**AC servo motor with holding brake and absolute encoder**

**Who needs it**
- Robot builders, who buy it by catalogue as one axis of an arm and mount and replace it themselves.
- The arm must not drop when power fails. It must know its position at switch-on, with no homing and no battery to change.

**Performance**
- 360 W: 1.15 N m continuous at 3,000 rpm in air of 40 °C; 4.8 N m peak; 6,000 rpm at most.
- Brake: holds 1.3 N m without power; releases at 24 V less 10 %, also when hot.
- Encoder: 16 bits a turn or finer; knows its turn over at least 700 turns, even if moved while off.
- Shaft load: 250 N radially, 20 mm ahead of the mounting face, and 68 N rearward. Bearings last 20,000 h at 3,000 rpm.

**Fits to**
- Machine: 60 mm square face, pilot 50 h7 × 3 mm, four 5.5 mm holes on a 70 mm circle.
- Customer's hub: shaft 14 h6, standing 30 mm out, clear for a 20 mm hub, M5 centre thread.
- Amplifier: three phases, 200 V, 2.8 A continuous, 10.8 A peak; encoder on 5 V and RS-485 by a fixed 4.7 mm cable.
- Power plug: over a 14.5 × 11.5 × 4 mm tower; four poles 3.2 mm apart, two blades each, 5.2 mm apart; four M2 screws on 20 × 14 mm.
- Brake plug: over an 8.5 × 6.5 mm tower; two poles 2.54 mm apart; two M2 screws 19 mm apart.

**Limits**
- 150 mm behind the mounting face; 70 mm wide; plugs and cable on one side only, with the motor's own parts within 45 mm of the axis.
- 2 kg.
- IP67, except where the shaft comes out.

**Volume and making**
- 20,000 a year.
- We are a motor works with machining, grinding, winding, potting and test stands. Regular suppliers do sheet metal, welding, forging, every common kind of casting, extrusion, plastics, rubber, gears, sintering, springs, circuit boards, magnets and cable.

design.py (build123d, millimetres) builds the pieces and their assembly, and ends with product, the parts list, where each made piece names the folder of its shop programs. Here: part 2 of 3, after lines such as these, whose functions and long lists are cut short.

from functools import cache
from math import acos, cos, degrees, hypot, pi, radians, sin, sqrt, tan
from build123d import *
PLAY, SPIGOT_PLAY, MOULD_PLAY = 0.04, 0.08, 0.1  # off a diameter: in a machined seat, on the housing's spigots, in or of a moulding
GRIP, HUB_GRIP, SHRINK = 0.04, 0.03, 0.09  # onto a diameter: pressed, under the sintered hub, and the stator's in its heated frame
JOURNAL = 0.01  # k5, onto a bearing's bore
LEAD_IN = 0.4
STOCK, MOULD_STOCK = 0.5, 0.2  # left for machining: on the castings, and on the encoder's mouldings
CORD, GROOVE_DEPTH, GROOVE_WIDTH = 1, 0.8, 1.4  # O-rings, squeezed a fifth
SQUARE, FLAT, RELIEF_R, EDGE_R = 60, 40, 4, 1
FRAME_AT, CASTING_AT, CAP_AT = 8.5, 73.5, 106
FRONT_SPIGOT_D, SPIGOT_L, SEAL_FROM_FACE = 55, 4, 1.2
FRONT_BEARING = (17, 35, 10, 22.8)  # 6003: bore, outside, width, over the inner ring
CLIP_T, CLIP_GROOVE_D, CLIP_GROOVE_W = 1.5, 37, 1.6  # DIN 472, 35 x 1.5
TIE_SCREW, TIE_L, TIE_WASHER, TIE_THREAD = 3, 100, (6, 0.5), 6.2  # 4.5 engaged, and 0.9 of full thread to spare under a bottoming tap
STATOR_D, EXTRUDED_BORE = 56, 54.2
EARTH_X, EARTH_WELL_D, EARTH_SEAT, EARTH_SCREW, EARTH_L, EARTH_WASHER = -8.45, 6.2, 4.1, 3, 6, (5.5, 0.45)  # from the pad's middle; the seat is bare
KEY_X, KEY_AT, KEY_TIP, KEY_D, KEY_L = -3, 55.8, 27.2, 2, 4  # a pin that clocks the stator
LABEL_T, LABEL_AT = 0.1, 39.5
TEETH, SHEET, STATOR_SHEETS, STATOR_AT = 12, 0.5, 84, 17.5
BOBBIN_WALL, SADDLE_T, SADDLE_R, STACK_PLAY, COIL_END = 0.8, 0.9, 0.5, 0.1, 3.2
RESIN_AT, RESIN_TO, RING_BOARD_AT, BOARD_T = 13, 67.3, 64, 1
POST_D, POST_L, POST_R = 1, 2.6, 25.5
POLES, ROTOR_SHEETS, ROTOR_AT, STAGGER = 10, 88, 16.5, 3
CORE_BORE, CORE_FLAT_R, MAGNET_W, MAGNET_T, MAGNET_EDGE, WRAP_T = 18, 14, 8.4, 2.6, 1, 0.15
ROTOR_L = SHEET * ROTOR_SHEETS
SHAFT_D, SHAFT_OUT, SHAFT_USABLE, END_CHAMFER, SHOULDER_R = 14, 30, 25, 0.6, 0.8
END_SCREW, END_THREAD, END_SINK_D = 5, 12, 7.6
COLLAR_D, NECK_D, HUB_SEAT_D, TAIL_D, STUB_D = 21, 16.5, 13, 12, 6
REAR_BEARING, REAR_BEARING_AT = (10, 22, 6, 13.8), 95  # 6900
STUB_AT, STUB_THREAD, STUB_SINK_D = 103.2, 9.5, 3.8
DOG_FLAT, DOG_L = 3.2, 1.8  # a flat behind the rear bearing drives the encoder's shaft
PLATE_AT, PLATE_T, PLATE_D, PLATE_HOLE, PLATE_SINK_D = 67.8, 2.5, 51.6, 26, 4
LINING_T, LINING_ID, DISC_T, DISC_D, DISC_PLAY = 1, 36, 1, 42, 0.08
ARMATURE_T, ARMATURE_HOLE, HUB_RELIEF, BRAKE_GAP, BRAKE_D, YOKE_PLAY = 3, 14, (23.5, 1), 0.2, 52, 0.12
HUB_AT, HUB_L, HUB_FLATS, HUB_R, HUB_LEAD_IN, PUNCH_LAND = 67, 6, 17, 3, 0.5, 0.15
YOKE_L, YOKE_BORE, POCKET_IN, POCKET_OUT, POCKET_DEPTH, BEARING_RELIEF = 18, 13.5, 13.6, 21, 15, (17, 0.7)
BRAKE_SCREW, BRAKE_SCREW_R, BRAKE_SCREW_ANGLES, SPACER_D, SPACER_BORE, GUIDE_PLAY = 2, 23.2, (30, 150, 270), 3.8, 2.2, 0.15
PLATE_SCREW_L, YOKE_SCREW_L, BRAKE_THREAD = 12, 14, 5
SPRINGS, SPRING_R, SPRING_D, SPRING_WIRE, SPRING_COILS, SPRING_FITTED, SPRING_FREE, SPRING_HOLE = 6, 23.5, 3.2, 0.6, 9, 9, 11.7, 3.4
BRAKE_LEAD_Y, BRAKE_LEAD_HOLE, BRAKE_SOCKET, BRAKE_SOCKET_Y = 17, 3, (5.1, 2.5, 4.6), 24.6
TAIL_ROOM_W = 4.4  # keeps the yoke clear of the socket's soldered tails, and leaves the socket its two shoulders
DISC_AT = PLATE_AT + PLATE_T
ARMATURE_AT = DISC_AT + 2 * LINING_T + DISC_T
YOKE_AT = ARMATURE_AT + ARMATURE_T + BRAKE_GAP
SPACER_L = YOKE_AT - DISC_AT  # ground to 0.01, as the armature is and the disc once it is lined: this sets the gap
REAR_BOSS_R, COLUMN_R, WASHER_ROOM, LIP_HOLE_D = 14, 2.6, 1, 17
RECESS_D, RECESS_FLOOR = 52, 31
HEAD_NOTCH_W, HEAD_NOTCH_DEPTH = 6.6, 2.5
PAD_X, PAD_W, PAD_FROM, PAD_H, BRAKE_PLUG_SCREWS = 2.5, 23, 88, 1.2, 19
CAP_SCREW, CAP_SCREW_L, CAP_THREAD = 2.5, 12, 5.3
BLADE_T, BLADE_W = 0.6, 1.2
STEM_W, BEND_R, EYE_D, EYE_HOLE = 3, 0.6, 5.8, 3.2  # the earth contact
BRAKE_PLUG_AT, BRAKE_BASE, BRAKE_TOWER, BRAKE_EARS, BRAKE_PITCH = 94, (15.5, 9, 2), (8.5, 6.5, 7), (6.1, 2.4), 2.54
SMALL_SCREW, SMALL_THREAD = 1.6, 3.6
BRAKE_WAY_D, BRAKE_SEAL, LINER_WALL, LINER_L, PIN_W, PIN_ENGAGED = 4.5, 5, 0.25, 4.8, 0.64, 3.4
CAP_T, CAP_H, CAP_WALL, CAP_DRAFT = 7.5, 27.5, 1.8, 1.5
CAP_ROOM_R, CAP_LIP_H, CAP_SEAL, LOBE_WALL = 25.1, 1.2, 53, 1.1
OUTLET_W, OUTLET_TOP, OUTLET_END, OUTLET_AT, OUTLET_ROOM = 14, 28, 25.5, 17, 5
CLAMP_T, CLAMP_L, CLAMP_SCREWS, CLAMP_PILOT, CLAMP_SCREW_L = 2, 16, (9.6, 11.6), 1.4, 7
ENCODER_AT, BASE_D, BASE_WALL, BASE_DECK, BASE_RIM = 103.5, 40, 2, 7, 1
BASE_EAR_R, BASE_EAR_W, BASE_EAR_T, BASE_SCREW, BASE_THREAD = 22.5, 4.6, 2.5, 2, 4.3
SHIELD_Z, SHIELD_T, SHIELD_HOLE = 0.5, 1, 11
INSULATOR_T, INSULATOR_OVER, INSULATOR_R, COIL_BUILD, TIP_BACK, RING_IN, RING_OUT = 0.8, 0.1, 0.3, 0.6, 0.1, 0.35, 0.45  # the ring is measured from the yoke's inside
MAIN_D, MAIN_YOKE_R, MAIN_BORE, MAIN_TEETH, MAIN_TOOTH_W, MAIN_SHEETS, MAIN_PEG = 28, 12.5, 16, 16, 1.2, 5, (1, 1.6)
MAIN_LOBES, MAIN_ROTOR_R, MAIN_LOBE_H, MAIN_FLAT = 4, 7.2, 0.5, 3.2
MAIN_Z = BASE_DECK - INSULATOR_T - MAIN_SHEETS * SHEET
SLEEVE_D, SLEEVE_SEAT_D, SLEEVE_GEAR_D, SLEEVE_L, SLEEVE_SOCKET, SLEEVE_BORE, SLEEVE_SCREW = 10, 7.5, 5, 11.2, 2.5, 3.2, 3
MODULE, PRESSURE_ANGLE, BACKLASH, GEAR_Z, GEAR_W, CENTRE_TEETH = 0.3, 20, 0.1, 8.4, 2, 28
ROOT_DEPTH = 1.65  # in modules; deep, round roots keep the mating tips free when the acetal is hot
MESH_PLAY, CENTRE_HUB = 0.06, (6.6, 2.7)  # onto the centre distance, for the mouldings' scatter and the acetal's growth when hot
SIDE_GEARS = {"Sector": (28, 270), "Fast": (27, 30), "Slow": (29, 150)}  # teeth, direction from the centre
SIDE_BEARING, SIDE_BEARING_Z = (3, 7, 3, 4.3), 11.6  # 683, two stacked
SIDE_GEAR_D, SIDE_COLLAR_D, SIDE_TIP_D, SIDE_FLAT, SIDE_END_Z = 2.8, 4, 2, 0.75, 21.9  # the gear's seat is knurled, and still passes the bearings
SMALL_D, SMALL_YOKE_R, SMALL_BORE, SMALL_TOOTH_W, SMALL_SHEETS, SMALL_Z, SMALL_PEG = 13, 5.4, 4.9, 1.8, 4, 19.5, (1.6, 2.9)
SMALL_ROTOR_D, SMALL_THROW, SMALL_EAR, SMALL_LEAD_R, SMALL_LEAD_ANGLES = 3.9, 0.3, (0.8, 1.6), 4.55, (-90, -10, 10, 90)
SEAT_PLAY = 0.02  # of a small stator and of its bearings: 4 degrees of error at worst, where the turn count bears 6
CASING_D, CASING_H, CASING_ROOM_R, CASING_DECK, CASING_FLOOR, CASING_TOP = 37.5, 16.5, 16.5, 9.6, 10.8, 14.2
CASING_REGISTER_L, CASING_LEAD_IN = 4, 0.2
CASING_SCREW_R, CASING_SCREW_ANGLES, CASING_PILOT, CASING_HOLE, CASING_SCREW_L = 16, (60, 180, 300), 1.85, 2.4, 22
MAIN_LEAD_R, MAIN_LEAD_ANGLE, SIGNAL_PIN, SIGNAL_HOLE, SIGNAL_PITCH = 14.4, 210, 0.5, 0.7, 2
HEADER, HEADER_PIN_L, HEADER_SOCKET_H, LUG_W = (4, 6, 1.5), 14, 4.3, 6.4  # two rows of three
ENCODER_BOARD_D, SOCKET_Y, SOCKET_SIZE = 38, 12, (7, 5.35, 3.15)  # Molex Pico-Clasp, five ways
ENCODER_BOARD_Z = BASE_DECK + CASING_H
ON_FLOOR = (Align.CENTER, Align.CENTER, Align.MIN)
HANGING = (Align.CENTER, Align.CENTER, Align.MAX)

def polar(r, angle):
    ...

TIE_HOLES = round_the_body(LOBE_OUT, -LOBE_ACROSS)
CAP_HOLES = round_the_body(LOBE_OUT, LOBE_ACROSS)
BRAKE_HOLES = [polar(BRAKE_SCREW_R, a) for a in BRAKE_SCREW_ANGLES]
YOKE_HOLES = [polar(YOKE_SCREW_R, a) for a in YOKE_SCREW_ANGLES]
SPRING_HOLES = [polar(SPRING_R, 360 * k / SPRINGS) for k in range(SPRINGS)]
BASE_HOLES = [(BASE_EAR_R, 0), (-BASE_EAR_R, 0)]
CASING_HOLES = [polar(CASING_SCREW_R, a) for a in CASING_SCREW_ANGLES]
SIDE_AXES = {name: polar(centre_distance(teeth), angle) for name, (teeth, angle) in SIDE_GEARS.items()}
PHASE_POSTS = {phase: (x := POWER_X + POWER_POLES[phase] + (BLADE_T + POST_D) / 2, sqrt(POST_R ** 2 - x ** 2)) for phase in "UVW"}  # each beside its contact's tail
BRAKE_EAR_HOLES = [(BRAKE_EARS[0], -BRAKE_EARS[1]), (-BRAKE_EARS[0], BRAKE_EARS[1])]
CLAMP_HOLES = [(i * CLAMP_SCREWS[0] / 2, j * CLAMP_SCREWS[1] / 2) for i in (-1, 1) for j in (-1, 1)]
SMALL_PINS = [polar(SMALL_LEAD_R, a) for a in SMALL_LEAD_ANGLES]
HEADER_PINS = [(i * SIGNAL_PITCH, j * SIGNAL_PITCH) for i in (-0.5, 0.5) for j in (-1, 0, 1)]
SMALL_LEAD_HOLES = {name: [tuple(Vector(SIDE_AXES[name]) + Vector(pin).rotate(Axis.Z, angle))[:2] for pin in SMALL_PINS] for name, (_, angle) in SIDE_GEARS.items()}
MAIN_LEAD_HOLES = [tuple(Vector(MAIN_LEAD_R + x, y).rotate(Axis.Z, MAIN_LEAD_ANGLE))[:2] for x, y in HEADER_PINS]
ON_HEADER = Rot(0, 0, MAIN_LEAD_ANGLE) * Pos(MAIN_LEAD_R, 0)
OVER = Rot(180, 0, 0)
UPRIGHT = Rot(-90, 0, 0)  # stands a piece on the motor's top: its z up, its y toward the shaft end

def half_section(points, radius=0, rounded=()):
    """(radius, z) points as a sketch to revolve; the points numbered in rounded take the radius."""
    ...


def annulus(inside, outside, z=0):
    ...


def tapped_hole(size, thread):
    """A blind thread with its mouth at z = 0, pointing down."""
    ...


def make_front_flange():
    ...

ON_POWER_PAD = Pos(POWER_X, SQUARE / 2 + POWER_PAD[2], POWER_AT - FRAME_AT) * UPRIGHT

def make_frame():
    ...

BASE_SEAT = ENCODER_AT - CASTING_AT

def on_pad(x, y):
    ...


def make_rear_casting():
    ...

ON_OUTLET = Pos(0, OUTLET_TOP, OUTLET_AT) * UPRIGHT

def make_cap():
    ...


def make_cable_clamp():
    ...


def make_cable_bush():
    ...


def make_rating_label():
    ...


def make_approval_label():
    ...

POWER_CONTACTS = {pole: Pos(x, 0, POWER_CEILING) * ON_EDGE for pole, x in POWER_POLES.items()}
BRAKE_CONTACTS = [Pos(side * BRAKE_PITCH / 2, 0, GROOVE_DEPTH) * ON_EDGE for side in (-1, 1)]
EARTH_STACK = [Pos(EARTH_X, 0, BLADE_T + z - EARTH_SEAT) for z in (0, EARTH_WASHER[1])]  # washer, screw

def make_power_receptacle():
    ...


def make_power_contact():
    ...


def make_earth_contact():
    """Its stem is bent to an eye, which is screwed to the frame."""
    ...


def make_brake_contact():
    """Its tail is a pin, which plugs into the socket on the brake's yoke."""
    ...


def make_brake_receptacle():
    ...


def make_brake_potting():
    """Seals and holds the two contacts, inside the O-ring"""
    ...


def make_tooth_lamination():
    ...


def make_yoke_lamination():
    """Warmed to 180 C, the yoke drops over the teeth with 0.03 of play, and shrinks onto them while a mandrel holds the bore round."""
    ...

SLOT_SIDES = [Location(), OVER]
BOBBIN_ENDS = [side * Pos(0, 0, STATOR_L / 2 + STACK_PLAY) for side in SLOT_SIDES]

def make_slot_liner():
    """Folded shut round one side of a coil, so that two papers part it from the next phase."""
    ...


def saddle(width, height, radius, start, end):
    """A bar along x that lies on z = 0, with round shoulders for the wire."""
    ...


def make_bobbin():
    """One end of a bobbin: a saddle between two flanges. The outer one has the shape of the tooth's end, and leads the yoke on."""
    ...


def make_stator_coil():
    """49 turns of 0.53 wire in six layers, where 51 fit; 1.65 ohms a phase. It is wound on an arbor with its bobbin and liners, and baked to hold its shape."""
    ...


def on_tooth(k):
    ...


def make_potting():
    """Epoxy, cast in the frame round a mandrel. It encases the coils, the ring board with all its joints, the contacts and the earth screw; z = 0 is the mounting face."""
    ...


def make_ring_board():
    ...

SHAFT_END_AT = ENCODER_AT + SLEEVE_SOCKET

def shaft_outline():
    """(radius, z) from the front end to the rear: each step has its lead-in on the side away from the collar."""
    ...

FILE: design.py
def make_shaft():
    with BuildPart() as shaft:
        revolve(half_section([(0, -SHAFT_OUT), *shaft_outline(), (0, SHAFT_END_AT)], SHOULDER_R, (3,)), Axis.Z)
        with Locations(Pos(0, 0, -SHAFT_OUT) * Rot(180, 0, 0)):
            add(tapped_hole(END_SCREW, END_THREAD), mode=Mode.SUBTRACT)
            Cone(0, END_SINK_D / 2, END_SINK_D / 2, align=HANGING, mode=Mode.SUBTRACT)
        with Locations((0, 0, SHAFT_END_AT)):
            add(tapped_hole(SLEEVE_SCREW, STUB_THREAD), mode=Mode.SUBTRACT)
            Cone(0, STUB_SINK_D / 2, STUB_SINK_D / 2, align=HANGING, mode=Mode.SUBTRACT)
        with Locations((0, DOG_FLAT, STUB_AT - DOG_L)):
            Box(TAIL_D, TAIL_D, TAIL_D, align=(Align.CENTER, Align.MIN, Align.MIN), mode=Mode.SUBTRACT)
    return shaft.part


def make_rotor_lamination():
    with BuildPart() as sheet:
        with BuildSketch():
            RegularPolygon(CORE_FLAT_R + MAGNET_EDGE, POLES, major_radius=False, rotation=180 / POLES)
            # a seat for each magnet, between two ribs
            with PolarLocations(CORE_FLAT_R, POLES):
                Rectangle(MAGNET_T, MAGNET_W + PLAY, align=(Align.MIN, Align.CENTER), mode=Mode.SUBTRACT)
            Circle(CORE_BORE / 2, mode=Mode.SUBTRACT)
        extrude(amount=SHEET)
    return sheet.part


def make_magnet():
    with BuildPart() as magnet:
        with BuildSketch():
            with BuildLine():
                Polyline((MAGNET_EDGE, -MAGNET_W / 2), (0, -MAGNET_W / 2), (0, MAGNET_W / 2), (MAGNET_EDGE, MAGNET_W / 2))
                ThreePointArc((MAGNET_EDGE, MAGNET_W / 2), (MAGNET_T, 0), (MAGNET_EDGE, -MAGNET_W / 2))
            make_face()
        extrude(amount=ROTOR_L / 2)
    return magnet.part


def make_magnet_wrap():
    """Taut tape: it follows each magnet's crown and runs straight to the next."""
    rise = MAGNET_T - MAGNET_EDGE
    crown = (rise ** 2 + (MAGNET_W / 2) ** 2) / (2 * rise)
    with BuildPart() as wrap:
        for row in (0, 1):
            with BuildSketch(Plane.XY.offset(row * ROTOR_L / 2)):
                RegularPolygon(CORE_FLAT_R + MAGNET_T - crown, POLES, rotation=STAGGER * row)
                inside = offset(amount=crown)
                offset(amount=WRAP_T)
                add(inside, mode=Mode.SUBTRACT)
            extrude(amount=ROTOR_L / 2)
    return wrap.part


# ---- Brake
def make_brake_hub():
    with BuildPart() as hub:
        with BuildSketch():
            RectangleRounded(HUB_FLATS, HUB_FLATS, HUB_R)
        extrude(amount=HUB_L - HUB_LEAD_IN)
        # the lead-in for the disc ends in a flat, so that the punch has no feather edge
        with BuildSketch(Plane.XY.offset(HUB_L - HUB_LEAD_IN)):
            RectangleRounded(HUB_FLATS - 2 * PUNCH_LAND, HUB_FLATS - 2 * PUNCH_LAND, HUB_R - PUNCH_LAND)
        extrude(amount=HUB_LEAD_IN, taper=45)
        Hole(HUB_SEAT_D / 2)
    return hub.part


def make_brake_disc():
    with BuildPart() as disc:
        with BuildSketch():
            Circle(DISC_D / 2)
            RectangleRounded(HUB_FLATS + DISC_PLAY, HUB_FLATS + DISC_PLAY, HUB_R - 0.5, mode=Mode.SUBTRACT)
        extrude(amount=DISC_T)
    return disc.part


def make_brake_lining():
    with BuildPart() as lining:
        extrude(annulus(LINING_ID, DISC_D), LINING_T)
    return lining.part


def make_brake_plate():
    with BuildPart() as plate:
        extrude(annulus(PLATE_HOLE, PLATE_D), PLATE_T)
        # the screws' heads lie flush, clear of the stator's resin
        with Locations(*[Pos(x, y) * OVER for x, y in BRAKE_HOLES]):
            CounterSinkHole(SPACER_BORE / 2, PLATE_SINK_D / 2, counter_sink_angle=90)
    return plate.part


def make_armature():
    notch = SPACER_D + GUIDE_PLAY
    with BuildPart() as armature:
        with BuildSketch():
            add(annulus(ARMATURE_HOLE, PLATE_D))
            with PolarLocations(BRAKE_SCREW_R + notch / 2, len(BRAKE_HOLES), BRAKE_SCREW_ANGLES[0]):
                SlotCenterToCenter(notch, notch, mode=Mode.SUBTRACT)
        extrude(amount=ARMATURE_T)
        # the relief stands 1.3 off the end of the turning hub
        Cylinder(HUB_RELIEF[0] / 2, HUB_RELIEF[1], align=ON_FLOOR, mode=Mode.SUBTRACT)
    return armature.part


def make_brake_spacer():
    with BuildPart() as spacer:
        extrude(annulus(SPACER_BORE, SPACER_D), SPACER_L)
    return spacer.part


def make_brake_spring():
    with BuildPart() as spring:
        extrude(annulus(SPRING_D - 2 * SPRING_WIRE, SPRING_D), SPRING_FITTED)
    return spring.part


SOCKET_SLOT_W, SOCKET_SLOT_FLOOR = BRAKE_SOCKET[0] + MOULD_PLAY, BRAKE_PLUG_AT - BRAKE_SOCKET[1] / 2 - YOKE_AT
SOCKET_SLOT_END = BRAKE_SOCKET_Y - BRAKE_SOCKET[2] - BRAKE_LEAD_HOLE / 2


def make_brake_yoke():
    r = (BRAKE_D - YOKE_PLAY) / 2
    with BuildPart() as yoke:
        revolve(half_section([(YOKE_BORE / 2, 0), (r, 0), (r, YOKE_L - LEAD_IN), (r - LEAD_IN, YOKE_L), (YOKE_BORE / 2, YOKE_L)]), Axis.Z)
        extrude(annulus(2 * POCKET_IN, 2 * POCKET_OUT), POCKET_DEPTH, mode=Mode.SUBTRACT)
        with Locations((0, 0, YOKE_L)):
            Cylinder(BEARING_RELIEF[0] / 2, BEARING_RELIEF[1], align=HANGING, mode=Mode.SUBTRACT)
        with Locations(*SPRING_HOLES):
            Cylinder(SPRING_HOLE / 2, SPRING_FITTED - BRAKE_GAP, align=ON_FLOOR, mode=Mode.SUBTRACT)
        with Locations(*[Pos(x, y) * OVER for x, y in BRAKE_HOLES], *[Pos(x, y, YOKE_L) for x, y in YOKE_HOLES]):
            add(tapped_hole(BRAKE_SCREW, BRAKE_THREAD), mode=Mode.SUBTRACT)
        # slot for the socket, the room for its tails and the way for its leads
        with BuildSketch(Plane.XY.offset(SOCKET_SLOT_FLOOR)):
            with Locations((PAD_X, SOCKET_SLOT_END)):
                RectangleRounded(SOCKET_SLOT_W, r, BRAKE_LEAD_HOLE / 2, align=(Align.CENTER, Align.MIN))
            with Locations((PAD_X, BRAKE_LEAD_Y)):
                RectangleRounded(TAIL_ROOM_W, r, BRAKE_LEAD_HOLE / 2, align=(Align.CENTER, Align.MIN))
                Rectangle(BRAKE_LEAD_HOLE, r, align=(Align.CENTER, Align.MIN))
        extrude(amount=YOKE_L - SOCKET_SLOT_FLOOR, mode=Mode.SUBTRACT)
        with Locations((PAD_X, BRAKE_LEAD_Y)):
            Cylinder(BRAKE_LEAD_HOLE / 2, YOKE_L, align=ON_FLOOR, mode=Mode.SUBTRACT)
    return yoke.part


SPOOL_H, SPOOL_IN, SPOOL_OUT, SPOOL_DRAFT = POCKET_DEPTH - 0.3, POCKET_IN + 0.1, POCKET_OUT - 0.15, 0.2
WINDING_ROOM = [(SPOOL_OUT, BOBBIN_WALL), (SPOOL_IN + BOBBIN_WALL + 0.1, BOBBIN_WALL + SPOOL_DRAFT),
                (SPOOL_IN + BOBBIN_WALL + 0.1, SPOOL_H - BOBBIN_WALL - SPOOL_DRAFT), (SPOOL_OUT, SPOOL_H - BOBBIN_WALL)]


def make_brake_bobbin():
    with BuildPart() as bobbin:
        revolve(half_section([(SPOOL_IN, 0), (SPOOL_OUT, 0), *WINDING_ROOM, (SPOOL_OUT, SPOOL_H), (SPOOL_IN + 0.1, SPOOL_H)]), Axis.Z)
        with Locations((PAD_X, SPOOL_OUT, SPOOL_H)):
            Box(BRAKE_LEAD_HOLE, 2 * (SPOOL_OUT - BRAKE_LEAD_Y + 1), BOBBIN_WALL + SPOOL_DRAFT, align=HANGING, mode=Mode.SUBTRACT)
    return bobbin.part


def make_brake_coil():
    """1270 turns of 0.212 wire, 69 ohms: 440 ampere-turns, and 280 at 130 C and 21.6 V.
    These pull 200 N against the springs' 135, and release the brake until its gap has worn to 0.28, or to 0.31 at 24 V."""
    with BuildPart() as coil:
        revolve(half_section(WINDING_ROOM), Axis.Z)
    return coil.part


# ---- Encoder
BASE_EAR_Z = RECESS_FLOOR - BASE_SEAT
BASE_REGISTER_R, CASING_REGISTER_R, BASE_TOP = (BASE_D - PLAY) / 2, (CASING_D - PLAY) / 2, BASE_DECK + BASE_RIM
BASE_REGISTER = [(BASE_REGISTER_R - 0.3, 0), (BASE_REGISTER_R, 0.3), (BASE_REGISTER_R, BASE_EAR_Z)]
BASE_SEATS = [(CASING_D / 2 + 0.3, BASE_TOP), (CASING_D / 2, BASE_DECK + 0.6), (CASING_D / 2, BASE_DECK), (MAIN_D / 2 + 0.3, BASE_DECK), (MAIN_D / 2, BASE_DECK - 0.6), (MAIN_D / 2, MAIN_Z)]


def ledge_r(yoke_r):
    """Inside of the ledge on which a resolver's core lies, clear of its insulator."""
    return yoke_r + RING_OUT + MOULD_PLAY


def lug_way(height):
    """Room for the main resolver's lug and header; it stands on z = 0."""
    with BuildPart() as way:
        with BuildSketch():
            with Locations(ON_HEADER):
                Rectangle(HEADER[0] + 4 * MOULD_PLAY, LUG_W + 2 * MOULD_PLAY)
        extrude(amount=height, taper=0.5)
    return way.part


def base_moulding():
    """With stock on its register, on both seats and under its ears."""
    skirt, ledge, deck, floor = BASE_D / 2 - BASE_WALL, ledge_r(MAIN_YOKE_R), BASE_DECK + MOULD_STOCK, MAIN_Z + MOULD_STOCK
    register, rim, seat = BASE_REGISTER_R + MOULD_STOCK, CASING_D / 2 - MOULD_STOCK, MAIN_D / 2 - MOULD_STOCK
    with BuildPart() as base:
        revolve(half_section([(skirt + 0.05, -MOULD_STOCK), (register, -MOULD_STOCK), (register, BASE_EAR_Z), (BASE_REGISTER_R, BASE_EAR_Z), (BASE_REGISTER_R - 0.15, BASE_TOP), (rim, BASE_TOP), (rim, deck),
                              (seat, deck), (seat, floor), (ledge, floor), (ledge, MAIN_Z - 1.2), (MAIN_D / 2 + 1.5, MAIN_Z - 1.2), (MAIN_D / 2 + 1.7, BASE_DECK - BASE_WALL),
                              (skirt - 0.1, BASE_DECK - BASE_WALL)]), Axis.Z)
        with BuildSketch(Plane.XY.offset(BASE_EAR_Z - MOULD_STOCK)):
            SlotCenterToCenter(2 * BASE_EAR_R, BASE_EAR_W)
            Circle(skirt + 0.5, mode=Mode.SUBTRACT)
            with Locations(*BASE_HOLES):
                Circle((BASE_SCREW + 0.2) / 2, mode=Mode.SUBTRACT)
        extrude(amount=BASE_EAR_T + MOULD_STOCK)
        # bosses for the casing's screws; the end plate lies against them
        with Locations(*[(x, y, SHIELD_Z + SHIELD_T) for x, y in CASING_HOLES]):
            Cone(2.5, 2.6, BASE_DECK - BASE_WALL - SHIELD_Z - SHIELD_T, align=ON_FLOOR)
            Cone(CASING_PILOT / 2 + 0.07, CASING_PILOT / 2 - 0.07, deck - SHIELD_Z - SHIELD_T, align=ON_FLOOR, mode=Mode.SUBTRACT)
        # seat of the main resolver, and the notch that clocks it
        with Locations((0, 0, floor)):
            Cylinder(seat, deck - floor, align=ON_FLOOR, mode=Mode.SUBTRACT)
        add(lug_way(deck), mode=Mode.SUBTRACT)
    return base.part


def make_encoder_base():
    """Its register and its two seats are turned: they centre the gears and the main resolver on the shaft."""
    with BuildPart() as base:
        add(base_moulding())
        revolve(half_section([(0, -1), (0, 0), *BASE_REGISTER, (BASE_D, BASE_EAR_Z), (BASE_D, -1)]), Axis.Z, mode=Mode.SUBTRACT)
        revolve(half_section([(0, BASE_TOP), *BASE_SEATS, (0, MAIN_Z)]), Axis.Z, mode=Mode.SUBTRACT)
    return base.part


def make_end_plate():
    with BuildPart() as plate:
        extrude(annulus(SHIELD_HOLE, BASE_D - 2 * BASE_WALL - 0.2), SHIELD_T)
    return plate.part


CASING_CORES = [polar(12.6, angle + 60) for _, angle in SIDE_GEARS.values() if angle + 60 != MAIN_LEAD_ANGLE]
BEARING_SEAT_D, BEARING_SEAT_Z, STATOR_SEAT_Z = SIDE_BEARING[1] + SEAT_PLAY, SIDE_BEARING_Z - BASE_DECK, SMALL_Z - BASE_DECK
CASING_REGISTER = [(CASING_REGISTER_R - CASING_LEAD_IN, 0), (CASING_REGISTER_R, CASING_LEAD_IN), (CASING_REGISTER_R, CASING_REGISTER_L)]


@cache
def gear_room():
    """The hollow under the casing's deck, round the screw bosses and a tube for each pair of bearings."""
    tube, mouth = SIDE_BEARING[1] / 2 + 1.2, SIDE_BEARING_Z - BASE_DECK - 0.8
    with BuildPart() as room:
        Cone(CASING_ROOM_R, CASING_ROOM_R - 0.15, CASING_DECK, align=ON_FLOOR)
        add(lug_way(CASING_DECK))
        with Locations(*CASING_HOLES):
            Cone(2.4, 2.6, CASING_DECK, align=ON_FLOOR, mode=Mode.SUBTRACT)
        with Locations(*[(x, y, mouth) for x, y in SIDE_AXES.values()]):
            Cone(tube, tube + 0.15, CASING_DECK - mouth, align=ON_FLOOR, mode=Mode.SUBTRACT)
    return room.part


def side_pocket(stock):
    """A pair of bearings' seat under that of their resolver, with stock left on both."""
    bearing, stator, ledge = BEARING_SEAT_D / 2, SMALL_D / 2, ledge_r(SMALL_YOKE_R)
    with BuildPart() as pocket:
        revolve(half_section([(0, 0), (bearing - 0.7, 0), (bearing - 0.7, BEARING_SEAT_Z), (bearing - stock, BEARING_SEAT_Z), (bearing - stock, CASING_FLOOR - 0.3 - stock), (bearing + 0.3, CASING_FLOOR),
                              (ledge, CASING_FLOOR), (ledge, STATOR_SEAT_Z), (stator - stock, STATOR_SEAT_Z), (stator - stock, CASING_TOP - 0.3 - stock), (stator + 0.3, CASING_TOP), (0, CASING_TOP)]), Axis.Z)
        # notch for the stator's ear
        with Locations((stator + SMALL_EAR[0] + MOULD_PLAY, 0, STATOR_SEAT_Z)):
            Box(SMALL_EAR[0] + 1, SMALL_EAR[1] + MOULD_PLAY, CASING_TOP - STATOR_SEAT_Z, align=(Align.MAX, Align.CENTER, Align.MIN))
    return pocket.part


def encoder_casing(stock):
    outside = (CASING_D - MOULD_PLAY) / 2
    with BuildPart() as casing:
        Cone(outside, outside - 0.17, CASING_H, align=ON_FLOOR)
        Cone(CASING_REGISTER_R + stock + 0.1, CASING_REGISTER_R + stock + 0.02, CASING_REGISTER_L, align=ON_FLOOR)  # the register has draft until it is turned
        add(gear_room(), mode=Mode.SUBTRACT)
        # a rim and three posts carry the board
        with BuildSketch(Plane.XY.offset(CASING_TOP)):
            Circle(outside - 1.7)
            with Locations(*CASING_HOLES):
                Circle(2.4, mode=Mode.SUBTRACT)
        extrude(amount=CASING_H - CASING_TOP, mode=Mode.SUBTRACT)
        with Locations(*[Pos(SIDE_AXES[name]) * Rot(0, 0, angle) for name, (_, angle) in SIDE_GEARS.items()]):
            add(side_pocket(stock), mode=Mode.SUBTRACT)
        with Locations(*[(x, y, CASING_FLOOR) for x, y in CASING_CORES]):
            Cone(3.1, 3.25, CASING_H - CASING_FLOOR, align=ON_FLOOR, mode=Mode.SUBTRACT)
        # bays for the two sockets, funnels for the main resolver's pins, screw holes
        with BuildSketch(Plane.XY.offset(CASING_H)):
            with Locations((0, SOCKET_Y - 0.6)):
                Rectangle(SOCKET_SIZE[0] + 1.4, 10, align=(Align.CENTER, Align.MIN))
            with Locations(ON_HEADER):
                Rectangle(HEADER[0] + 0.8, HEADER[1] + 0.8)
        extrude(amount=CASING_FLOOR - CASING_H, taper=1.5, mode=Mode.SUBTRACT)
        with Locations(*[(x, y, CASING_DECK) for x, y in MAIN_LEAD_HOLES]):
            Cone(0.8, 0.5, CASING_FLOOR - CASING_DECK, align=ON_FLOOR, mode=Mode.SUBTRACT)
        with Locations(*CASING_HOLES):
            Cone(CASING_HOLE / 2 - 0.05, CASING_HOLE / 2 + 0.1, CASING_H, align=ON_FLOOR, mode=Mode.SUBTRACT)
    return casing.part


def make_encoder_casing():
    """Its register is turned, and the seats of each small resolver and of its bearings are milled true to it and to each other."""
    with BuildPart() as casing:
        add(encoder_casing(0))
        revolve(half_section([*CASING_REGISTER, (CASING_D, CASING_REGISTER_L), (CASING_D, 0)]), Axis.Z, mode=Mode.SUBTRACT)
    return casing.part


SLEEVE_OUTLINE = [(SLEEVE_D / 2, 0), (SLEEVE_D / 2, MAIN_Z), ((SLEEVE_SEAT_D - PLAY) / 2, MAIN_Z), ((SLEEVE_SEAT_D - PLAY) / 2, GEAR_Z - 0.3), (SLEEVE_SEAT_D / 2 - 0.3, GEAR_Z),
                  ((SLEEVE_GEAR_D + 2 * GRIP) / 2, GEAR_Z), ((SLEEVE_GEAR_D + 2 * GRIP) / 2, SLEEVE_L - 0.3), (SLEEVE_GEAR_D / 2 - 0.2, SLEEVE_L)]


def make_encoder_shaft():
    with BuildPart() as sleeve:
        revolve(half_section([*SLEEVE_OUTLINE, (SLEEVE_BORE / 2, SLEEVE_L), (SLEEVE_BORE / 2, SLEEVE_SOCKET), (STUB_D / 2, SLEEVE_SOCKET), (STUB_D / 2, 0)]), Axis.Z)
        # a dog that lies on the flat of the motor's shaft, and a flat for the resolver's rotor
        with BuildSketch():
            Circle(SLEEVE_D / 2)
            split(bisect_by=Plane.ZX.offset(DOG_FLAT + PLAY))
        extrude(amount=-DOG_L)
        with Locations((0, PLAY / 2 - MAIN_FLAT, MAIN_Z)):
            Box(SLEEVE_D, SLEEVE_D, SLEEVE_L, align=(Align.CENTER, Align.MAX, Align.MIN), mode=Mode.SUBTRACT)
    return sleeve.part


def side_shaft_outline():
    journal, tip = (SIDE_BEARING[0] + JOURNAL / 2) / 2, (SIDE_TIP_D - PLAY) / 2
    collar, seat, end = SIDE_BEARING_Z + 2 * SIDE_BEARING[2] - GEAR_Z, SMALL_Z - GEAR_Z, SIDE_END_Z - GEAR_Z
    gear, hub = SIDE_GEAR_D / 2, SIDE_BEARING_Z - GEAR_Z
    return [(gear - 0.3, 0), (gear, 0.3), (gear, hub), (journal, hub + 0.3), (journal, collar), (SIDE_COLLAR_D / 2, collar), (SIDE_COLLAR_D / 2, seat), (tip, seat), (tip, end - 0.3), (tip - 0.3, end)]


def make_side_shaft():
    with BuildPart() as shaft:
        revolve(half_section([(0, 0), *side_shaft_outline(), (0, SIDE_END_Z - GEAR_Z)]), Axis.Z)
        # the flat clocks the rotor
        with Locations((PLAY / 2 - SIDE_FLAT, 0, SMALL_Z - GEAR_Z)):
            Box(SIDE_TIP_D, SIDE_TIP_D, SIDE_END_Z - SMALL_Z, align=(Align.MAX, Align.CENTER, Align.MIN), mode=Mode.SUBTRACT)
    return shaft.part


def gear_outline(teeth):
    """Involute spur teeth, the first on +x."""
    pitch = MODULE * teeth / 2
    base, tip, root = pitch * cos(radians(PRESSURE_ANGLE)), pitch + MODULE, pitch - 1.25 * MODULE

    def involute(r):
        return tan(acos(base / r)) - acos(base / r) if r > base else 0

    def flank(r, middle, side):
        return polar(r, middle + side * degrees((pi * MODULE - BACKLASH) / 4 / pitch + involute(pitch) - involute(r)))

    with BuildSketch() as sketch:
        with BuildLine():
            for k in range(teeth):
                middle, following = 360 * k / teeth, 360 * (k + 1) / teeth
                ThreePointArc(*[flank(r, middle, -1) for r in (root, pitch, tip)])
                Line(flank(tip, middle, -1), flank(tip, middle, 1))
                ThreePointArc(*[flank(r, middle, 1) for r in (tip, pitch, root)])
                ThreePointArc(flank(root, middle, 1), polar(pitch - ROOT_DEPTH * MODULE, (middle + following) / 2), flank(root, following, -1))
        make_face()
    return sketch.sketch


def make_centre_gear():
    """Pressed on a knurl; its hub stands under the head of the axial screw."""
    with BuildPart() as gear:
        extrude(gear_outline(CENTRE_TEETH), GEAR_W)
        Cylinder(CENTRE_HUB[0] / 2, CENTRE_HUB[1], align=ON_FLOOR)
        Hole(SLEEVE_GEAR_D / 2)
    return gear.part


def side_gear(name):
    with BuildPart() as gear:
        extrude(gear_outline(SIDE_GEARS[name][0]), GEAR_W)
        Cylinder(SIDE_BEARING[3] / 2 + 0.05, SIDE_BEARING_Z - GEAR_Z, align=ON_FLOOR)
        Hole((SIDE_GEAR_D - GRIP) / 2)
    return gear.part


def make_sector_gear():
    return side_gear("Sector")


def make_fast_gear():
    return side_gear("Fast")


def make_slow_gear():
    return side_gear("Slow")


def resolver_stator(outside, yoke_r, bore, teeth, tooth_w):
    with BuildSketch() as sketch:
        add(annulus(2 * yoke_r, outside))
        with PolarLocations(0, teeth, 180 / teeth):
            Rectangle(yoke_r + 0.3, tooth_w, align=(Align.MIN, Align.CENTER))
        Circle(bore / 2, mode=Mode.SUBTRACT)
    return sketch.sketch


def make_main_stator_lamination():
    with BuildPart() as sheet:
        extrude(resolver_stator(MAIN_D - MOULD_PLAY, MAIN_YOKE_R, MAIN_BORE, MAIN_TEETH, MAIN_TOOTH_W), SHEET)
    return sheet.part


def make_small_stator_lamination():
    with BuildPart() as sheet:
        with BuildSketch():
            add(resolver_stator(SMALL_D - SEAT_PLAY, SMALL_YOKE_R, SMALL_BORE, 4, SMALL_TOOTH_W))
            with Locations((SMALL_D / 2, 0)):
                Rectangle(2 * SMALL_EAR[0], SMALL_EAR[1])
        extrude(amount=SHEET)
    return sheet.part


def d_hole(d, flat, angle):
    """A round hole with a flat on the side that angle points to."""
    with BuildSketch() as sketch:
        Circle(d / 2)
        with PolarLocations(flat, 1, angle):
            Rectangle(d, d, align=(Align.MIN, Align.CENTER), mode=Mode.SUBTRACT)
    return sketch.sketch


def make_main_rotor_lamination():
    with BuildPart() as sheet:
        with BuildSketch():
            with BuildLine():
                Spline(*[polar(MAIN_ROTOR_R + MAIN_LOBE_H * cos(radians(MAIN_LOBES * a)), a) for a in range(0, 360, 15)], periodic=True)
            make_face()
            add(d_hole(SLEEVE_SEAT_D, MAIN_FLAT, 270), mode=Mode.SUBTRACT)
        extrude(amount=SHEET)
    return sheet.part


def make_small_rotor_lamination():
    with BuildPart() as sheet:
        with BuildSketch():
            with Locations((SMALL_THROW, 0)):
                Circle(SMALL_ROTOR_D / 2)
            add(d_hole(SIDE_TIP_D, SIDE_FLAT, 180), mode=Mode.SUBTRACT)
        extrude(amount=SHEET)
    return sheet.part


PEG_L = 0.9


def resolver_insulator(yoke_r, bore, teeth, tooth_w, peg):
    """Lies on one face of a core, a little wider than its teeth, so that no wire touches a stamped edge. Pegs in the slots centre it."""
    tip, width = bore / 2 + TIP_BACK, tooth_w + 2 * INSULATOR_OVER
    with BuildPart() as insulator:
        extrude(annulus(2 * (yoke_r - RING_IN), 2 * (yoke_r + RING_OUT)), INSULATOR_T)
        with PolarLocations(0, teeth, 180 / teeth):
            add(saddle(width, INSULATOR_T, INSULATOR_R, tip, yoke_r))
        # a flange keeps each coil out of the air gap
        with PolarLocations(tip, teeth, 180 / teeth):
            Box(INSULATOR_T, width + 2 * COIL_BUILD, INSULATOR_T + COIL_BUILD, align=(Align.MIN, Align.CENTER, Align.MIN))
        with BuildSketch(Plane.XY.offset(INSULATOR_T)):
            with PolarLocations(yoke_r, 4):
                Rectangle(*peg, align=(Align.MAX, Align.CENTER))
            Circle(yoke_r - MOULD_PLAY / 2, mode=Mode.INTERSECT)
        extrude(amount=-INSULATOR_T - PEG_L)
    return insulator.part


def make_main_insulator():
    with BuildPart() as insulator:
        add(resolver_insulator(MAIN_YOKE_R, MAIN_BORE, MAIN_TEETH, MAIN_TOOTH_W, MAIN_PEG))
        # lug for the header
        with Locations((MAIN_LEAD_R, 0)):
            Box(HEADER[0], LUG_W, INSULATOR_T, align=ON_FLOOR)
    return insulator.part


def make_small_insulator():
    with BuildPart() as insulator:
        add(resolver_insulator(SMALL_YOKE_R, SMALL_BORE, 4, SMALL_TOOTH_W, SMALL_PEG))
        with Locations(*SMALL_PINS):
            Hole((SIGNAL_PIN + PLAY) / 2)
    return insulator.part


def resolver_winding(yoke_r, bore, teeth, tooth_w, stack):
    """A coil on each tooth, and the ring of wire that crosses from one to the next."""
    inner, outer = bore / 2 + TIP_BACK + INSULATOR_T, yoke_r - RING_IN - 0.3
    width, height = tooth_w + 2 * INSULATOR_OVER, stack + 2 * INSULATOR_T
    with BuildPart() as coil:
        with BuildSketch(Plane.YZ.offset(inner)):
            with Locations((0, stack / 2)):
                RectangleRounded(width + 2 * COIL_BUILD, height + 2 * COIL_BUILD, INSULATOR_R + COIL_BUILD)
                RectangleRounded(width, height, INSULATOR_R, mode=Mode.SUBTRACT)
        extrude(amount=outer - inner)
    with BuildPart() as winding:
        with PolarLocations(0, teeth, 180 / teeth):
            add(coil.part)
        extrude(annulus(2 * outer - 1.4, 2 * outer - 0.2, stack + INSULATOR_T + COIL_BUILD - 0.2), 0.4)
    return winding.part

def make_main_winding():
    """Its six ends are wrapped round the header's pins and soldered"""
    end, start, deck = 0.2, MAIN_YOKE_R - 1.3, BASE_DECK - MAIN_Z
    with BuildPart() as winding:
        add(resolver_winding(MAIN_YOKE_R, MAIN_BORE, MAIN_TEETH, MAIN_TOOTH_W, MAIN_SHEETS * SHEET))
        for x, y in HEADER_PINS:
            with Locations((start, y + x / abs(x) * (SIGNAL_PIN + end) / 2, deck + HEADER[2] + end)):
                Box(end, end, HEADER[2] + end - COIL_BUILD, align=(Align.MIN, Align.CENTER, Align.MAX))
                Box(MAIN_LEAD_R + x + SIGNAL_PIN - start, end, end, align=(Align.MIN, Align.CENTER, Align.MAX))
    return winding.part


def make_small_winding():
    """Its four ends are wrapped round the pins and soldered."""
    with BuildPart() as winding:
        add(resolver_winding(SMALL_YOKE_R, SMALL_BORE, 4, SMALL_TOOTH_W, SMALL_SHEETS * SHEET))
        with Locations(*SMALL_PINS):
            Hole(SIGNAL_PIN / 2)
    return winding.part


def make_encoder_board():
    with BuildPart() as board:
        with BuildSketch():
            Circle(ENCODER_BOARD_D / 2)
            with Locations(*CASING_HOLES):
                Circle(CASING_HOLE / 2, mode=Mode.SUBTRACT)
            with Locations(*MAIN_LEAD_HOLES, *[p for holes in SMALL_LEAD_HOLES.values() for p in holes]):
                Circle(SIGNAL_HOLE / 2, mode=Mode.SUBTRACT)
        extrude(amount=BOARD_T)
    return board.part


# ---- Standard parts
def make_socket():
    """Hangs under z = 0, its mouth toward +y."""
    width, depth, height = SOCKET_SIZE
    with BuildPart() as socket:
        Box(width, depth, height, align=(Align.CENTER, Align.MIN, Align.MAX))
        with Locations((0, 1.25, -0.55)):
            Box(width - 1, depth, height - 1.1, align=(Align.CENTER, Align.MIN, Align.MAX), mode=Mode.SUBTRACT)
    return socket.part


def make_plug():
    width, depth, height = SOCKET_SIZE
    with BuildPart() as plug:
        with Locations((0, 1.25, -0.55)):
            Box(width - 1, depth + 0.75, height - 1.1, align=(Align.CENTER, Align.MIN, Align.MAX))
        with Locations((0, depth + 1, -0.1)):
            Box(width, 1, height - 0.2, align=(Align.CENTER, Align.MIN, Align.MAX))
    return plug.part


SMALL_PIN_Z = SMALL_Z + SMALL_SHEETS * SHEET - PEG_L
SMALL_PIN_L = ENCODER_BOARD_Z + BOARD_T + 0.3 - SMALL_PIN_Z


def pin(d, length):
    with BuildPart() as wire:
        Cylinder(d / 2, length, align=ON_FLOOR)
        chamfer(wire.edges().filter_by(GeomType.CIRCLE), d / 10)
    return wire.part


def make_header():
    with BuildPart() as header:
        Box(*HEADER, align=ON_FLOOR)
        with Locations(*HEADER_PINS):
            add(pin(SIGNAL_PIN, HEADER[2] + HEADER_PIN_L))
    return header.part


def make_header_socket():
    """Hangs under z = 0, with its tails in the board."""
    with BuildPart() as socket:
        Box(*HEADER[:2], HEADER_SOCKET_H, align=HANGING)
        with Locations(*HEADER_PINS):
            Cylinder(SIGNAL_PIN / 2, BOARD_T + 0.3, align=ON_FLOOR)
        with Locations(*[(x, y, -HEADER_SOCKET_H) for x, y in HEADER_PINS]):
            Cylinder(SIGNAL_PIN / 2, HEADER_SOCKET_H - 0.5, align=ON_FLOOR, mode=Mode.SUBTRACT)
    return socket.part


BRAKE_SOCKET_TAIL = 1.2


def make_brake_socket():
    """Hangs under its mouth at z = 0."""
    with BuildPart() as socket:
        Box(*BRAKE_SOCKET, align=HANGING)
        with GridLocations(BRAKE_PITCH, 0, 2, 1):
            Cylinder(SIGNAL_PIN / 2, BRAKE_SOCKET[2] + BRAKE_SOCKET_TAIL, align=HANGING)
            Box(BLADE_T, PIN_W, BRAKE_SOCKET[2] - 0.6, align=HANGING, mode=Mode.SUBTRACT)
    return socket.part


def make_lock_washer():
    with BuildPart() as washer:
        extrude(annulus(EYE_HOLE, EARTH_WASHER[0]), EARTH_WASHER[1])
    return washer.part


def lead_liner(hole, length):
    """Sleeving that lines a hole, hanging from z = 0."""
    with BuildPart() as liner:
        extrude(annulus(hole - 2 * LINER_WALL, hole - PLAY), -length)
    return liner.part


def inner_ring(bore, outside, width, over):
    with BuildPart() as ring:
        extrude(annulus(bore, over), width)
        chamfer(ring.edges().filter_by(GeomType.CIRCLE).sort_by(SortBy.RADIUS)[:2], 0.3 if bore > 5 else 0.1)
    return ring.part


def outer_ring(bore, outside, width, over):
    """With the balls and shields."""
    with BuildPart() as ring:
        extrude(annulus(over + 0.4, outside), width)
        chamfer(ring.edges().filter_by(GeomType.CIRCLE).sort_by(SortBy.RADIUS)[-2:], 0.3)
    return ring.part


def make_circlip():
    with BuildPart() as clip:
        with BuildSketch():
            Circle(CLIP_GROOVE_D / 2)
            with Locations((0, 0.8)):
                Circle(CLIP_GROOVE_D / 2 - 2.6, mode=Mode.SUBTRACT)
            with Locations(polar(15.6, 70), polar(15.6, 110)):
                Circle(2.4)
                Circle(1.25, mode=Mode.SUBTRACT)
            Rectangle(7, CLIP_GROOVE_D, align=(Align.CENTER, Align.MIN), mode=Mode.SUBTRACT)
        extrude(amount=CLIP_T)
    return clip.part


def make_wave_washer():
    strip, outside, inside = 0.3, REAR_BEARING[1] / 2 - 0.2, REAR_BEARING[1] / 2 - 2.2
    wave = (WASHER_ROOM + 0.2 - strip) / 2
    with BuildLine() as rims:
        for r in (inside, outside):
            Spline(*[(*polar(r, a), wave * (1 + cos(radians(3 * a)))) for a in range(0, 360, 15)], periodic=True)
    with BuildPart() as washer:
        extrude(Face.make_surface_from_curves(*rims.edges()), strip, dir=(0, 0, 1))
    return washer.part


def o_ring(bore):
    with BuildPart() as ring:
        Torus((bore + CORD) / 2, CORD / 2)
    return ring.part


def button_screw(size, length, washer=(0, 0)):
    """ISO 7380; z = 0 is under the head, or under its captive washer."""
    head, high, key, tip = 1.9 * size, 0.55 * size, 2, washer[1] - length
    with BuildPart() as screw:
        revolve(half_section([(0, tip), (0.38 * size, tip), (size / 2, tip + 0.12 * size), (size / 2, washer[1]), (head / 2, washer[1]), (head / 2, washer[1] + high), (0, washer[1] + high)], 0.8 * high, (5,)), Axis.Z)
        if washer[1]:
            Cylinder(washer[0] / 2, washer[1], align=ON_FLOOR)
        with BuildSketch(Plane.XY.offset(washer[1] + high)):
            RegularPolygon(key / 2, 6, major_radius=False)
        extrude(amount=-0.65 * high, mode=Mode.SUBTRACT)
    return screw.part


def socket_screw(size, length):
    """ISO 4762."""
    head, key = {2: (3.8, 1.5), 2.5: (4.5, 2), 3: (5.5, 2.5)}[size]
    with BuildPart() as screw:
        revolve(half_section([(0, -length), (0.38 * size, -length), (size / 2, 0.12 * size - length), (size / 2, 0), (head / 2, 0), (head / 2, 0.9 * size), (head / 2 - 0.08 * size, size), (0, size)]), Axis.Z)
        with BuildSketch(Plane.XY.offset(size)):
            RegularPolygon(key / 2, 6, major_radius=False)
        extrude(amount=-0.55 * size, mode=Mode.SUBTRACT)
    return screw.part


def countersunk_screw(size, length):
    """ISO 7046; z = 0 is the face that it is sunk into."""
    head, seat = 3.8, (PLATE_SINK_D - size) / 2
    with BuildPart() as screw:
        revolve(half_section([(0, -length), (0.38 * size, -length), (size / 2, 0.12 * size - length), (size / 2, -seat), (head / 2, (head - PLATE_SINK_D) / 2), (head / 2, 0), (0, 0)]), Axis.Z)
        with BuildSketch():
            Rectangle(0.5 * head, 0.14 * head)
            Rectangle(0.14 * head, 0.5 * head)
        extrude(amount=-1, mode=Mode.SUBTRACT)
    return screw.part


def pan_screw(size, length, pointed=False):
    """ISO 7045, or with a point ISO 7049."""
    head, high = {1.6: (3.2, 1.3), 1.7: (3.2, 1.4), 2: (4, 1.6), 2.2: (4.2, 1.8)}[size]
    tip, point = (0.1 * size, 0.8 * size) if pointed else (0.38 * size, 0.12 * size)
    with BuildPart() as screw:
        revolve(half_section([(0, -length), (tip, -length), (size / 2, point - length), (size / 2, 0), (head / 2, 0), (head / 2, high), (0, high)], 0.55 * high, (5,)), Axis.Z)
        with BuildSketch(Plane.XY.offset(high)):
            Rectangle(0.55 * head, 0.14 * head)
            Rectangle(0.14 * head, 0.55 * head)
        extrude(amount=-0.6 * high, mode=Mode.SUBTRACT)
    return screw.part


if __name__ == "__main__":
    MOTOR = Plane((0, 0, SQUARE / 2), x_dir=(-1, 0, 0), z_dir=(0, 1, 0)).location

    def at(station, x=0, y=0, turn=0):
        return MOTOR * Pos(x, y, station) * Rot(0, 0, turn)

    def on_side(name, z, turn=0):
        return at(ENCODER_AT + z, *SIDE_AXES[name], SIDE_GEARS[name][1] + turn)

    def in_mesh(name):
        teeth, angle = SIDE_GEARS[name]
        return on_side(name, GEAR_Z, 180 + (180 + angle * CENTRE_TEETH) / teeth)

    def on_faces(sheets):
        return [Pos(0, 0, sheets * SHEET), OVER]

    power = at(FRAME_AT) * ON_POWER_PAD
    main = at(ENCODER_AT + MAIN_Z, turn=MAIN_LEAD_ANGLE)
    brake_plug = at(CASTING_AT) * on_pad(0, 0)
    outlet = at(CAP_AT) * ON_OUTLET
    socket_place = at(ENCODER_AT + ENCODER_BOARD_Z, 0, SOCKET_Y)
    seal_middle = SEAL_FROM_FACE + GROOVE_WIDTH / 2

    tooth_sheet, yoke_sheet, rotor_sheet = make_tooth_lamination(), make_yoke_lamination(), make_rotor_lamination()
    bobbin, slot_liner, coil, magnet = make_bobbin(), make_slot_liner(), make_stator_coil(), make_magnet()
    lining, spacer, spring = make_brake_lining(), make_brake_spacer(), make_brake_spring()
    power_contact, brake_contact, post = make_power_contact(), make_brake_contact(), pin(POST_D, POST_L)
    main_stator, main_rotor, main_insulator = make_main_stator_lamination(), make_main_rotor_lamination(), make_main_insulator()
    small_insulator, small_pin = make_small_insulator(), pin(SIGNAL_PIN, SMALL_PIN_L)
    small_stator, small_rotor, small_winding = make_small_stator_lamination(), make_small_rotor_lamination(), make_small_winding()
    side_shaft, side_inner, side_outer = make_side_shaft(), inner_ring(*SIDE_BEARING), outer_ring(*SIDE_BEARING)
    tie_screw, cap_screw, clamp_screw = button_screw(TIE_SCREW, TIE_L, TIE_WASHER), socket_screw(CAP_SCREW, CAP_SCREW_L), pan_screw(1.7, CLAMP_SCREW_L, True)
    plate_screw, yoke_screw = countersunk_screw(BRAKE_SCREW, PLATE_SCREW_L), socket_screw(BRAKE_SCREW, YOKE_SCREW_L)
    pad_screw, base_screw, casing_screw = pan_screw(SMALL_SCREW, 5), pan_screw(BASE_SCREW, 6), pan_screw(2.2, CASING_SCREW_L, True)

    assembly = Compound(children=[
        at(0) * make_front_flange(),  # Front flange-1
        at(FRAME_AT) * make_frame(),  # Frame-1
        at(CASTING_AT) * make_rear_casting(),  # Rear casting-1
        at(CAP_AT) * make_cap(),  # Cap-1
        *[at(CAP_AT - HEAD_NOTCH_DEPTH, x, y) * tie_screw for x, y in TIE_HOLES],  # Through screw
        *[at(CAP_AT + CAP_T, x, y) * cap_screw for x, y in CAP_HOLES],  # Cap screw
        at(FRAME_AT + seal_middle) * o_ring(FRONT_SPIGOT_D - 2 * CORD),  # Flange O-ring-1
        at(CASTING_AT - seal_middle) * o_ring(STATOR_D - 2 * CORD),  # Housing O-ring-1
        at(CAP_AT + GROOVE_DEPTH / 2) * o_ring(CAP_SEAL),  # Cap O-ring-1
        at(LABEL_AT, SQUARE / 2) * Rot(0, 90, 0) * make_rating_label(),  # Rating label-1
        at(LABEL_AT, -SQUARE / 2) * Rot(0, -90, 0) * make_approval_label(),  # Approval label-1
        outlet * make_cable_bush(),  # Cable bush-1
        outlet * make_cable_clamp(),  # Cable clamp-1
        *[outlet * Pos(x, y, CLAMP_T) * clamp_screw for x, y in CLAMP_HOLES],  # Clamp screw
        power * make_power_receptacle(),  # Power receptacle-1
        *[power * POWER_CONTACTS[phase] * power_contact for phase in PHASE_POSTS],  # Power contact
        power * POWER_CONTACTS["E"] * make_earth_contact(),  # Earth contact-1
        power * EARTH_STACK[0] * make_lock_washer(),  # Earth lock washer-1
        power * EARTH_STACK[1] * button_screw(EARTH_SCREW, EARTH_L),  # Earth screw-1
        at(KEY_AT, KEY_X, KEY_TIP) * UPRIGHT * pin(KEY_D, KEY_L),  # Key pin-1
        brake_plug * lead_liner(BRAKE_WAY_D, LINER_L),  # Lead liner-1
        brake_plug * make_brake_receptacle(),  # Brake receptacle-1
        *[brake_plug * place * brake_contact for place in BRAKE_CONTACTS],  # Brake contact
        brake_plug * make_brake_potting(),  # Brake receptacle potting-1
        brake_plug * Pos(0, 0, GROOVE_DEPTH / 2) * o_ring(BRAKE_SEAL),  # Brake O-ring-1
        *[brake_plug * Pos(x, y, BRAKE_BASE[2]) * pad_screw for x, y in BRAKE_EAR_HOLES],  # Brake receptacle screw
        *[at(STATOR_AT + k * SHEET) * tooth_sheet for k in range(STATOR_SHEETS)],  # Stator tooth lamination
        *[at(STATOR_AT + k * SHEET) * yoke_sheet for k in range(STATOR_SHEETS)],  # Stator yoke lamination
        *[at(0) * on_tooth(k) * end * bobbin for k in range(TEETH) for end in BOBBIN_ENDS],  # Stator bobbin
        *[at(0) * on_tooth(k) * side * slot_liner for k in range(TEETH) for side in SLOT_SIDES],  # Slot liner
        *[at(0) * on_tooth(k) * coil for k in range(TEETH)],  # Stator coil
        at(0) * make_potting(),  # Stator potting-1
        at(RING_BOARD_AT) * make_ring_board(),  # Ring board-1
        *[at(RING_BOARD_AT, x, y) * post for x, y in PHASE_POSTS.values()],  # Phase post
        at(0) * make_shaft(),  # Shaft-1
        *[at(ROTOR_AT + k * SHEET, turn=STAGGER * (2 * k // ROTOR_SHEETS)) * rotor_sheet for k in range(ROTOR_SHEETS)],  # Rotor lamination
        *[at(ROTOR_AT + row * ROTOR_L / 2, turn=STAGGER * row + 360 * k / POLES) * Pos(CORE_FLAT_R, 0, 0) * magnet for row in (0, 1) for k in range(POLES)],  # Rotor magnet
        at(ROTOR_AT) * make_magnet_wrap(),  # Magnet wrap-1
        at(0) * inner_ring(*FRONT_BEARING),  # Front bearing inner ring-1
        at(0) * outer_ring(*FRONT_BEARING),  # Front bearing outer ring-1
        at(FRONT_BEARING[2]) * make_circlip(),  # Circlip-1
        at(REAR_BEARING_AT) * inner_ring(*REAR_BEARING),  # Rear bearing inner ring-1
        at(REAR_BEARING_AT) * outer_ring(*REAR_BEARING),  # Rear bearing outer ring-1
        at(REAR_BEARING_AT + REAR_BEARING[2] - 0.1) * make_wave_washer(),  # Wave washer-1
        at(HUB_AT) * make_brake_hub(),  # Brake hub-1
        at(DISC_AT + LINING_T) * make_brake_disc(),  # Brake disc-1
        *[at(station) * lining for station in (DISC_AT, ARMATURE_AT - LINING_T)],  # Brake lining
        at(PLATE_AT) * make_brake_plate(),  # Brake plate-1
        at(ARMATURE_AT) * make_armature(),  # Brake armature-1
        at(YOKE_AT) * make_brake_yoke(),  # Brake yoke-1
        at(YOKE_AT + POCKET_DEPTH - SPOOL_H) * make_brake_bobbin(),  # Brake bobbin-1
        at(YOKE_AT + POCKET_DEPTH - SPOOL_H) * make_brake_coil(),  # Brake coil-1
        at(YOKE_AT + SOCKET_SLOT_FLOOR, PAD_X, BRAKE_LEAD_Y) * lead_liner(BRAKE_LEAD_HOLE, SOCKET_SLOT_FLOOR - POCKET_DEPTH),  # Yoke liner-1
        at(BRAKE_PLUG_AT, PAD_X, BRAKE_SOCKET_Y) * UPRIGHT * make_brake_socket(),  # Brake socket-1
        *[at(YOKE_AT - BRAKE_GAP, x, y) * spring for x, y in SPRING_HOLES],  # Brake spring
        *[at(DISC_AT, x, y) * spacer for x, y in BRAKE_HOLES],  # Brake spacer
        *[at(PLATE_AT, x, y) * OVER * plate_screw for x, y in BRAKE_HOLES],  # Brake plate screw
        *[at(CASTING_AT + RECESS_FLOOR, x, y) * yoke_screw for x, y in YOKE_HOLES],  # Brake yoke screw
        at(ENCODER_AT) * make_encoder_base(),  # Encoder base-1
        at(ENCODER_AT + SHIELD_Z) * make_end_plate(),  # Encoder end plate-1
        *[at(ENCODER_AT + BASE_EAR_Z + BASE_EAR_T, x, y) * base_screw for x, y in BASE_HOLES],  # Encoder base screw
        *[main * Pos(0, 0, k * SHEET) * main_stator for k in range(MAIN_SHEETS)],  # Main resolver stator lamination
        *[main * face * main_insulator for face in on_faces(MAIN_SHEETS)],  # Main resolver insulator
        main * make_main_winding(),  # Main resolver winding-1
        at(ENCODER_AT + BASE_DECK) * ON_HEADER * make_header(),  # Main resolver header-1
        at(ENCODER_AT) * make_encoder_shaft(),  # Encoder shaft-1
        at(ENCODER_AT + SLEEVE_L) * socket_screw(SLEEVE_SCREW, 16),  # Encoder shaft screw-1
        *[at(ENCODER_AT + MAIN_Z + k * SHEET) * main_rotor for k in range(MAIN_SHEETS)],  # Main resolver rotor lamination
        at(ENCODER_AT + GEAR_Z) * make_centre_gear(),  # Centre gear-1
        in_mesh("Sector") * make_sector_gear(),  # Sector gear-1
        in_mesh("Fast") * make_fast_gear(),  # Fast gear-1
        in_mesh("Slow") * make_slow_gear(),  # Slow gear-1
        at(ENCODER_AT + BASE_DECK) * make_encoder_casing(),  # Encoder casing-1
        *[on_side(name, GEAR_Z) * side_shaft for name in SIDE_GEARS],  # Side shaft
        *[on_side(name, SIDE_BEARING_Z + k * SIDE_BEARING[2]) * side_inner for name in SIDE_GEARS for k in (0, 1)],  # Side bearing inner ring
        *[on_side(name, SIDE_BEARING_Z + k * SIDE_BEARING[2]) * side_outer for name in SIDE_GEARS for k in (0, 1)],  # Side bearing outer ring
        *[on_side(name, SMALL_Z + k * SHEET) * small_rotor for name in SIDE_GEARS for k in range(SMALL_SHEETS)],  # Small resolver rotor lamination
        *[on_side(name, SMALL_Z + k * SHEET) * small_stator for name in SIDE_GEARS for k in range(SMALL_SHEETS)],  # Small resolver stator lamination
        *[on_side(name, SMALL_Z) * face * small_insulator for name in SIDE_GEARS for face in on_faces(SMALL_SHEETS)],  # Small resolver insulator
        *[on_side(name, SMALL_PIN_Z) * Pos(x, y) * small_pin for name in SIDE_GEARS for x, y in SMALL_PINS],  # Small resolver pin
        *[on_side(name, SMALL_Z) * small_winding for name in SIDE_GEARS],  # Small resolver winding
        at(ENCODER_AT + ENCODER_BOARD_Z) * make_encoder_board(),  # Encoder board-1
        *[at(ENCODER_AT + ENCODER_BOARD_Z + BOARD_T, x, y) * casing_screw for x, y in CASING_HOLES],  # Encoder casing screw
        at(ENCODER_AT + ENCODER_BOARD_Z) * ON_HEADER * make_header_socket(),  # Main resolver socket-1
        socket_place * make_socket(),  # Encoder socket-1
        socket_place * make_plug(),  # Encoder plug-1
    ])

    def point(x, y, station):
        return [-x, station, y + SQUARE / 2]

    def way(x, y, along):
        return [-x, along, y]

    def copies(name, count, first=1):
        return [f"{name}-{k}" for k in range(first, first + count)]

    def made(name, material, finish):
        return {name: {"folder": name.lower().replace(" ", "_"), "material": material, "finish": finish}}

    def put(names, side, travel=30):
        return {"put": names if isinstance(names, list) else [names], "from": side, "travel": travel}

    def formed(names, how):
        return {"put": names if isinstance(names, list) else [names], "in_place": how}

    def stacked(names, travel=10):
        return [{"put": names[:1]}, *[put(name, REAR, travel) for name in names[1:]]]

    def bonded(names):
        return [[a, b, "glue"] for a, b in zip(names, names[1:])]

    def lead(d, colour, *through):
        return {"d": d, "finish": f"{colour} plastic", "through": [["housing", *p] for p in through]}

    REAR, FRONT, ABOVE, BELOW = [0, 1, 0], [0, -1, 0], [0, 0, 1], [0, 0, -1]
    teeth, yoke, core = copies("Stator tooth lamination", STATOR_SHEETS), copies("Stator yoke lamination", STATOR_SHEETS), copies("Rotor lamination", ROTOR_SHEETS)
    coils, magnets = copies("Stator coil", TEETH), copies("Rotor magnet", 2 * POLES)
    bobbins, liners = [[copies(name, 2, 2 * k + 1) for k in range(TEETH)] for name in ("Stator bobbin", "Slot liner")]
    posts, power_contacts, main_insulators = copies("Phase post", 3), copies("Power contact", 3), copies("Main resolver insulator", 2)
    main_stators, main_rotors = copies("Main resolver stator lamination", MAIN_SHEETS), copies("Main resolver rotor lamination", MAIN_SHEETS)
    sides = [{"name": name, "joint": f"{name.lower()} resolver", "gear": f"{name} gear-1", "shaft": f"Side shaft-{k + 1}", "winding": f"Small resolver winding-{k + 1}",
              "inner": copies("Side bearing inner ring", 2, 2 * k + 1), "outer": copies("Side bearing outer ring", 2, 2 * k + 1),
              "insulators": copies("Small resolver insulator", 2, 2 * k + 1), "pins": copies("Small resolver pin", 4, 4 * k + 1),
              "rotor": copies("Small resolver rotor lamination", SMALL_SHEETS, SMALL_SHEETS * k + 1),
              "stator": copies("Small resolver stator lamination", SMALL_SHEETS, SMALL_SHEETS * k + 1)} for k, name in enumerate(SIDE_GEARS)]

    cable_at, plug_at = CAP_AT + OUTLET_AT, ENCODER_AT + ENCODER_BOARD_Z - SOCKET_SIZE[2] / 2
